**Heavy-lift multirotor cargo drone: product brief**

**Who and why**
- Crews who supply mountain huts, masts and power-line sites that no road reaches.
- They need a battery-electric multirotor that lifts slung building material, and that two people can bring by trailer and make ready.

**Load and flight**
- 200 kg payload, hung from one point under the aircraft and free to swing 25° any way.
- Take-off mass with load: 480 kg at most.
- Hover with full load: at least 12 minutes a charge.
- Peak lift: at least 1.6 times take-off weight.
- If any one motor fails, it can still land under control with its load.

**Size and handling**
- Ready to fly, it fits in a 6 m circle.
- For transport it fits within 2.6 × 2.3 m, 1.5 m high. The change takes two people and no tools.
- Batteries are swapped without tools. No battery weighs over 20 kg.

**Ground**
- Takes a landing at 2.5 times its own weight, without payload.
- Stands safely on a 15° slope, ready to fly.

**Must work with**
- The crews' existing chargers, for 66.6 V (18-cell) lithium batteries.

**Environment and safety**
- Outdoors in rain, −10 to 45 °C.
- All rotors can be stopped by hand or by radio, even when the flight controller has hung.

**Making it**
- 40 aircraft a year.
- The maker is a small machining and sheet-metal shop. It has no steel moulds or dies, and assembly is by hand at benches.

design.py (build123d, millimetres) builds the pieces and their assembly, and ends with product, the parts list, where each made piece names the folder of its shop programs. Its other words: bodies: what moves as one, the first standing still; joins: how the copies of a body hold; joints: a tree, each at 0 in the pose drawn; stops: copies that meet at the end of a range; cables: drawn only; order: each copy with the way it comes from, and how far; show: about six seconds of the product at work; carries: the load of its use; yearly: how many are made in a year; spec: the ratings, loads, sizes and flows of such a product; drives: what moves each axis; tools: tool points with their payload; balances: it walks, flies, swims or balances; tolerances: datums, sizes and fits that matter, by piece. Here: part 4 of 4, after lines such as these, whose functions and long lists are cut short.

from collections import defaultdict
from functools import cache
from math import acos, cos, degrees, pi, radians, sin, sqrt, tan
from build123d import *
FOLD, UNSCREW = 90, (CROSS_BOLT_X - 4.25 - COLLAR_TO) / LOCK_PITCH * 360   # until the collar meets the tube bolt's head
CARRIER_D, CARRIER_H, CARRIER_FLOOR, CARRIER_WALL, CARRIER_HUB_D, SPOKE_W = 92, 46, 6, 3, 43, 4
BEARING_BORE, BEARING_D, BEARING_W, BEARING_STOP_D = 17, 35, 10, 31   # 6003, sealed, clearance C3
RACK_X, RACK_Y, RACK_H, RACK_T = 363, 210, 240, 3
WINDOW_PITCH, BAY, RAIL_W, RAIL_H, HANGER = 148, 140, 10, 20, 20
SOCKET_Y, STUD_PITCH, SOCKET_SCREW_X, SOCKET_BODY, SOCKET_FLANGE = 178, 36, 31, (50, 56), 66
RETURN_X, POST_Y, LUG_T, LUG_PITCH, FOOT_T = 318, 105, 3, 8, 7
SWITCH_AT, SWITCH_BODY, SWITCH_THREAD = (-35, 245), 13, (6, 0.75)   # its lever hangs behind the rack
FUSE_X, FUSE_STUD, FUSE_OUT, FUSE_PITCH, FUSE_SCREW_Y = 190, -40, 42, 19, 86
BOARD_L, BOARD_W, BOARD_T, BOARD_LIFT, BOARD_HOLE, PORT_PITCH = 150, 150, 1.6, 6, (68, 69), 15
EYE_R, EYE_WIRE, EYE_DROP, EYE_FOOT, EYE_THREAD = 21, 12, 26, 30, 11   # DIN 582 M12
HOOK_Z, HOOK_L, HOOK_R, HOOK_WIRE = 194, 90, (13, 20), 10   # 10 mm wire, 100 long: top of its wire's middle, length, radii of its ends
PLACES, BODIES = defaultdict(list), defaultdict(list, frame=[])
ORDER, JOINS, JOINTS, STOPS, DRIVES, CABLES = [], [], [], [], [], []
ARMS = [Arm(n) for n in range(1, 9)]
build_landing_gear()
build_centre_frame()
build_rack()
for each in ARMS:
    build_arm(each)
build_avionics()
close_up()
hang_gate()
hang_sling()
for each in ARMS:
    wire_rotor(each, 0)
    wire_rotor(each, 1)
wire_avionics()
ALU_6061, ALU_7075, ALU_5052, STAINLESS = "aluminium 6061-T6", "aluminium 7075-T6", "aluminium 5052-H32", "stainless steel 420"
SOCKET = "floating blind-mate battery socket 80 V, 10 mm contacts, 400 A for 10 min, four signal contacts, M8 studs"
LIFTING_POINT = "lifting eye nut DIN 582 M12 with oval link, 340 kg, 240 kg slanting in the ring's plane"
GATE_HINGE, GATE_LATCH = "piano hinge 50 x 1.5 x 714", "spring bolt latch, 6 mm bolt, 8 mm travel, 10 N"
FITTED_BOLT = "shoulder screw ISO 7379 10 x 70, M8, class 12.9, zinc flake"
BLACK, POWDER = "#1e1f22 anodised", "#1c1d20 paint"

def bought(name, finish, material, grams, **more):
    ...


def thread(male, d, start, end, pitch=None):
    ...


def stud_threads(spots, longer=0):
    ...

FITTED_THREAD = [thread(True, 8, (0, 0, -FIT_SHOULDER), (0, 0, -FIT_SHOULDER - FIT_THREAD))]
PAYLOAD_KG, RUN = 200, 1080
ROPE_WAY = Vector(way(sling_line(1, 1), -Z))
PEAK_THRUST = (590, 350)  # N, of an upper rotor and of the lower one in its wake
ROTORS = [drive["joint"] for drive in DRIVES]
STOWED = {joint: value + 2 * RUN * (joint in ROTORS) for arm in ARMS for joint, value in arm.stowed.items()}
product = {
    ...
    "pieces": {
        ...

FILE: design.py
        "End arm tube": bought("roll-wrapped carbon fibre tube 50 x 44 x 886, drilled", "#2a2c30 plastic", "carbon fibre", 610),
        "Side arm tube": bought("roll-wrapped carbon fibre tube 50 x 44 x 1006, drilled", "#2a2c30 plastic", "carbon fibre", 690),
        "Battery pack": bought("lithium battery pack 18S 66.6 V 50 Ah 10C in an aluminium case, with protection board, thermistor, fuse, precharge, power key and shrouded plug with CAN", "#3a4a66 paint", "aluminium", 16000),
        "Battery socket": bought(SOCKET, "black plastic", "PA6-GF30 V0", 100),
        "Socket insert": bought(SOCKET, "black plastic", "PA6-GF30 V0", 40),
        "Plus contact": bought(SOCKET, "tinned copper", "copper", 40, threads=stud_threads([(0, -STUD_PITCH / 2)])),
        "Return contact": bought(SOCKET, "tinned copper", "copper", 60, threads=stud_threads([(0, STUD_PITCH / 2)])),
        "Fuse block": bought("covered fuse block 80 V with eight 125 A bolt-in fuses and one of 5 A", "black plastic", "PA6-GF30 V0", 430, threads=stud_threads([(FUSE_STUD, 0)])),
        "Stud cap": bought("insulating cap for an M8 terminal nut", "black rubber", "silicone", 2),
        "Safety switch": bought("sealed two-pole toggle switch with locking lever, 28 V 5 A", "nickel", "brass", 8,
                                threads=[thread(True, SWITCH_THREAD[0], (0, 0, 0), (0, 0, -9), SWITCH_THREAD[1])]),
        "Insulator post": bought("bus bar insulator 22 x 16, studs M5 and M8", "#a5281e plastic", "bakelite", 24, threads=[*stud_threads([(0, 0)], LUG_T), thread(True, 5, (0, 0, 0), (0, 0, -10))]),
        "Return lug": bought("four-way terminal lug with locked clamping screws, M8, 4 x 8 AWG", "tinned copper", "copper", 85),
        "Converter": bought("potted DC-DC converter 20-80 V to 12 V 5 A with input fuse", "aluminium", "aluminium", 110),
        "Radio": bought("control and video radio 12 V 8 W, 2.4 GHz, with two switched outputs", "#26282c paint", "aluminium", 90),
        "Flight controller": bought("flight controller 12 V 5 W with 16 pulse outputs, watchdog, two CAN ports, barometer and three inertial sensors on their own dampers", "#e06a1c plastic", "ABS", 110),
        "Damping pad": bought("self-adhesive damping foam 95 x 44 x 3", "black foam", "foam", 2),
        "Satellite antenna": bought("satellite antenna and receiver 5 V 0.5 W, 50 x 18", "white plastic", "ASA", 45),
        "Rod antenna": bought("rod antenna 2.4 GHz, M6 stud", "black plastic", "TPE", 20, threads=[thread(True, 6, (0, 0, 0), (0, 0, RACK_T + RAIL_H))]),
        "Coax grommet": bought("open rubber bushing 6 x 10 x 3", "black rubber", "rubber EPDM", 1),
        "Board spacer": bought("hexagon spacer M3 x 6, male and female", "nickel", "brass", 1.4, threads=[thread(True, 3, (0, 0, 0), (0, 0, -5)), thread(False, 3, (0, 0, BOARD_LIFT), (0, 0, 0.6))]),
        "Canopy buffer": bought("rubber spacer 16 x 5.2 x 8", "black rubber", "rubber EPDM", 2),
        "Canopy washer": bought("sealing washer 5.3 x 15", "black rubber", "rubber EPDM", 1),
        "Skirt seal": bought("self-adhesive EPDM sealing strip 11 x 7 x 590", "black rubber", "rubber EPDM", 22),
        "Hatch coaming": bought("self-adhesive closed-cell EPDM strip 8 x 8 x 2200", "black foam", "foam", 22),
        "Sling eye, thread lock": bought(LIFTING_POINT, "stainless steel", "stainless steel 316", 160, threads=[thread(False, 12, (0, 0, 0), (0, 0, -EYE_THREAD))]),
        "Sling link": bought(LIFTING_POINT, "stainless steel", "stainless steel 316", 62),
        "Rope sling": bought("four-leg rope sling, 8 mm braided polyethylene, 600 kg", "#b01e28 plastic", "polyethylene", 170),
        "Cargo hook": bought("steel snap hook for lifting, with screwed gate, 10 x 100, working load 500 kg", "zinc steel", "steel", 160),
        "Gate pad": bought("self-adhesive EPDM foam strip 100 x 16 x 6", "black foam", "foam", 2),
        "Fixed leaf": bought(GATE_HINGE, BLACK, ALU_5052, 95),
        "Moving leaf": bought(GATE_HINGE, BLACK, ALU_5052, 80),
        "Latch case": bought(GATE_LATCH, "stainless steel", "stainless steel 304", 30),
        "Latch bolt": bought(GATE_LATCH, "stainless steel", "stainless steel 304", 15),
        "Gate rivet": {"bought": "RIVET 4x4.5", "material": ALU_5052, "finish": "aluminium"},
        "Collar O-ring": {"bought": "ORING 57x4", "material": "rubber EPDM"},
        "Brake washer": bought("thrust washer 12.2 x 24 x 1", "bronze", "phosphor bronze", 3),
        "Pin spring": bought("conical spring washer DIN 6796 10, zinc flake", "zinc steel", "spring steel", 6.5),
        "Stud spring": bought("conical spring washer DIN 6796 8, zinc flake", "zinc steel", "spring steel", 3.1),
        "Frame bolt": bought(FITTED_BOLT, "zinc steel", "steel", 58, threads=FITTED_THREAD),
        "Frame washer": {"bought": "ISO7089 M10"},
        "Leg root bolt, thread lock": bought(FITTED_BOLT, "zinc steel", "steel", 58, threads=FITTED_THREAD),
        "Eye bolt": {"bought": "ISO4762 M12x80"},
        "Leg bolt, thread lock": {"bought": "ISO4762 M8x80"},
        "Spar bolt": {"bought": "ISO4762 M6x80"},
        "Hanger bolt, thread lock": {"bought": "ISO4762 M6x80"},
        "Hanger stud, thread lock": {"bought": "ROD M5x20"},
        "Base screw, thread lock": {"bought": "ISO7380 M6x12"},
        "Brace screw, thread lock": {"bought": "ISO7380 M6x16"},
        "Rung bolt": {"bought": "ISO7380 M5x50"},
        "Skid bolt": {"bought": "ISO7380 M5x55"},
        "Tube bolt": {"bought": "ISO4762 M5x65"},
        "Ring screw, thread lock": {"bought": "ISO4762 M5x20"},
        "Saddle screw, thread lock": {"bought": "ISO4762 M6x30"},
        "Dog screw, thread lock": {"bought": "ISO7380 M5x10"},
        "Controller screw, thread lock": {"bought": "ISO4762 M5x35"},
        "Motor screw, thread lock": {"bought": "ISO4762 M6x16"},
        "Bell screw, thread lock": {"bought": "ISO4762 M8x25"},
        "Hub screw, thread lock": {"bought": "ISO4762 M5x50"},
        "Blade bolt, thread lock": {"bought": "ISO7380 M8x40"},
        "Rack screw, thread lock": {"bought": "ISO7380 M5x12"},
        "Unit screw": {"bought": "ISO7380 M4x16"},
        "Deck screw, thread lock": {"bought": "ISO7380 M4x8"},
        "Board screw, thread lock": {"bought": "ISO7380 M3x6"},
        "Hood screw, thread lock": {"bought": "ISO7380 M4x12"},
        "Canopy screw, locking patch": {"bought": "ISO7380 M5x25"},
        "Lock nut M4": {"bought": "ISO10511 M4"},
        "Lock nut M5": {"bought": "ISO7040 M5"},
        "Lock nut M6": {"bought": "ISO7040 M6"},
        "Lock nut M8": {"bought": "ISO7040 M8"},
        "Lock nut M10": {"bought": "ISO7040 M10"},
        "Switch nut, thread lock": {"bought": "ISO4035 M6x0.75"},
    },
    "bodies": dict(BODIES),
    "joins": JOINS,
    "joints": JOINTS,
    "stops": STOPS,
    "drives": DRIVES,
    "tools": [{"on": "Cargo hook-1", "at": [0, 0, HOOK_Z - HOOK_L], "payload_kg": PAYLOAD_KG}],
    "balances": True,
    "cables": CABLES,
    "order": ORDER,
    "show": [{"move": {**dict.fromkeys(ROTORS, RUN), "hook.tilt": 20}, "seconds": 1.6, "steady": True},
             {"move": {**dict.fromkeys(ROTORS, 2 * RUN), "hook.tilt": 0}, "seconds": 1.6, "steady": True},
             {"move": STOWED, "seconds": 1.4},
             {"move": {f"fold {arm.number}": FOLD for arm in ARMS}, "seconds": 1.6}],
    # The load hangs on the hook and reaches the eyes through the ropes: all four, or only two when it swings
    "carries": [{"on": [f"Sling eye, thread lock-{k}" for k in range(1, 5)], "newtons": PAYLOAD_KG * 9.81},
                {"on": ["Sling eye, thread lock-1"], "newtons": round(PAYLOAD_KG * 9.81 / 2 / -ROPE_WAY.Z), "way": list(ROPE_WAY)}],
    "tolerances": {"together": [["Top plate", "Beam"], ["Beam", "Bottom plate"], ["Top plate", "Bottom plate"]],
                   # The seats are drawn in the middle of 35 N7
                   "Stator carrier": {"features": [{"at": [0, 0, z], "size": "JS7"} for z in (BEARING_W / 2, CARRIER_H - BEARING_W / 2)]}},
    "spec": {"grams": 205000, "volts": 66.6, "use": "outdoor, vehicle", "celsius": [-10, 45], "rpm": 1700,
             "loads": [{"on": f"Propeller hub-{k}", "newtons": thrust, "way": [0, 0, 1]} for k, thrust in zip((3, 4), PEAK_THRUST)]},
}
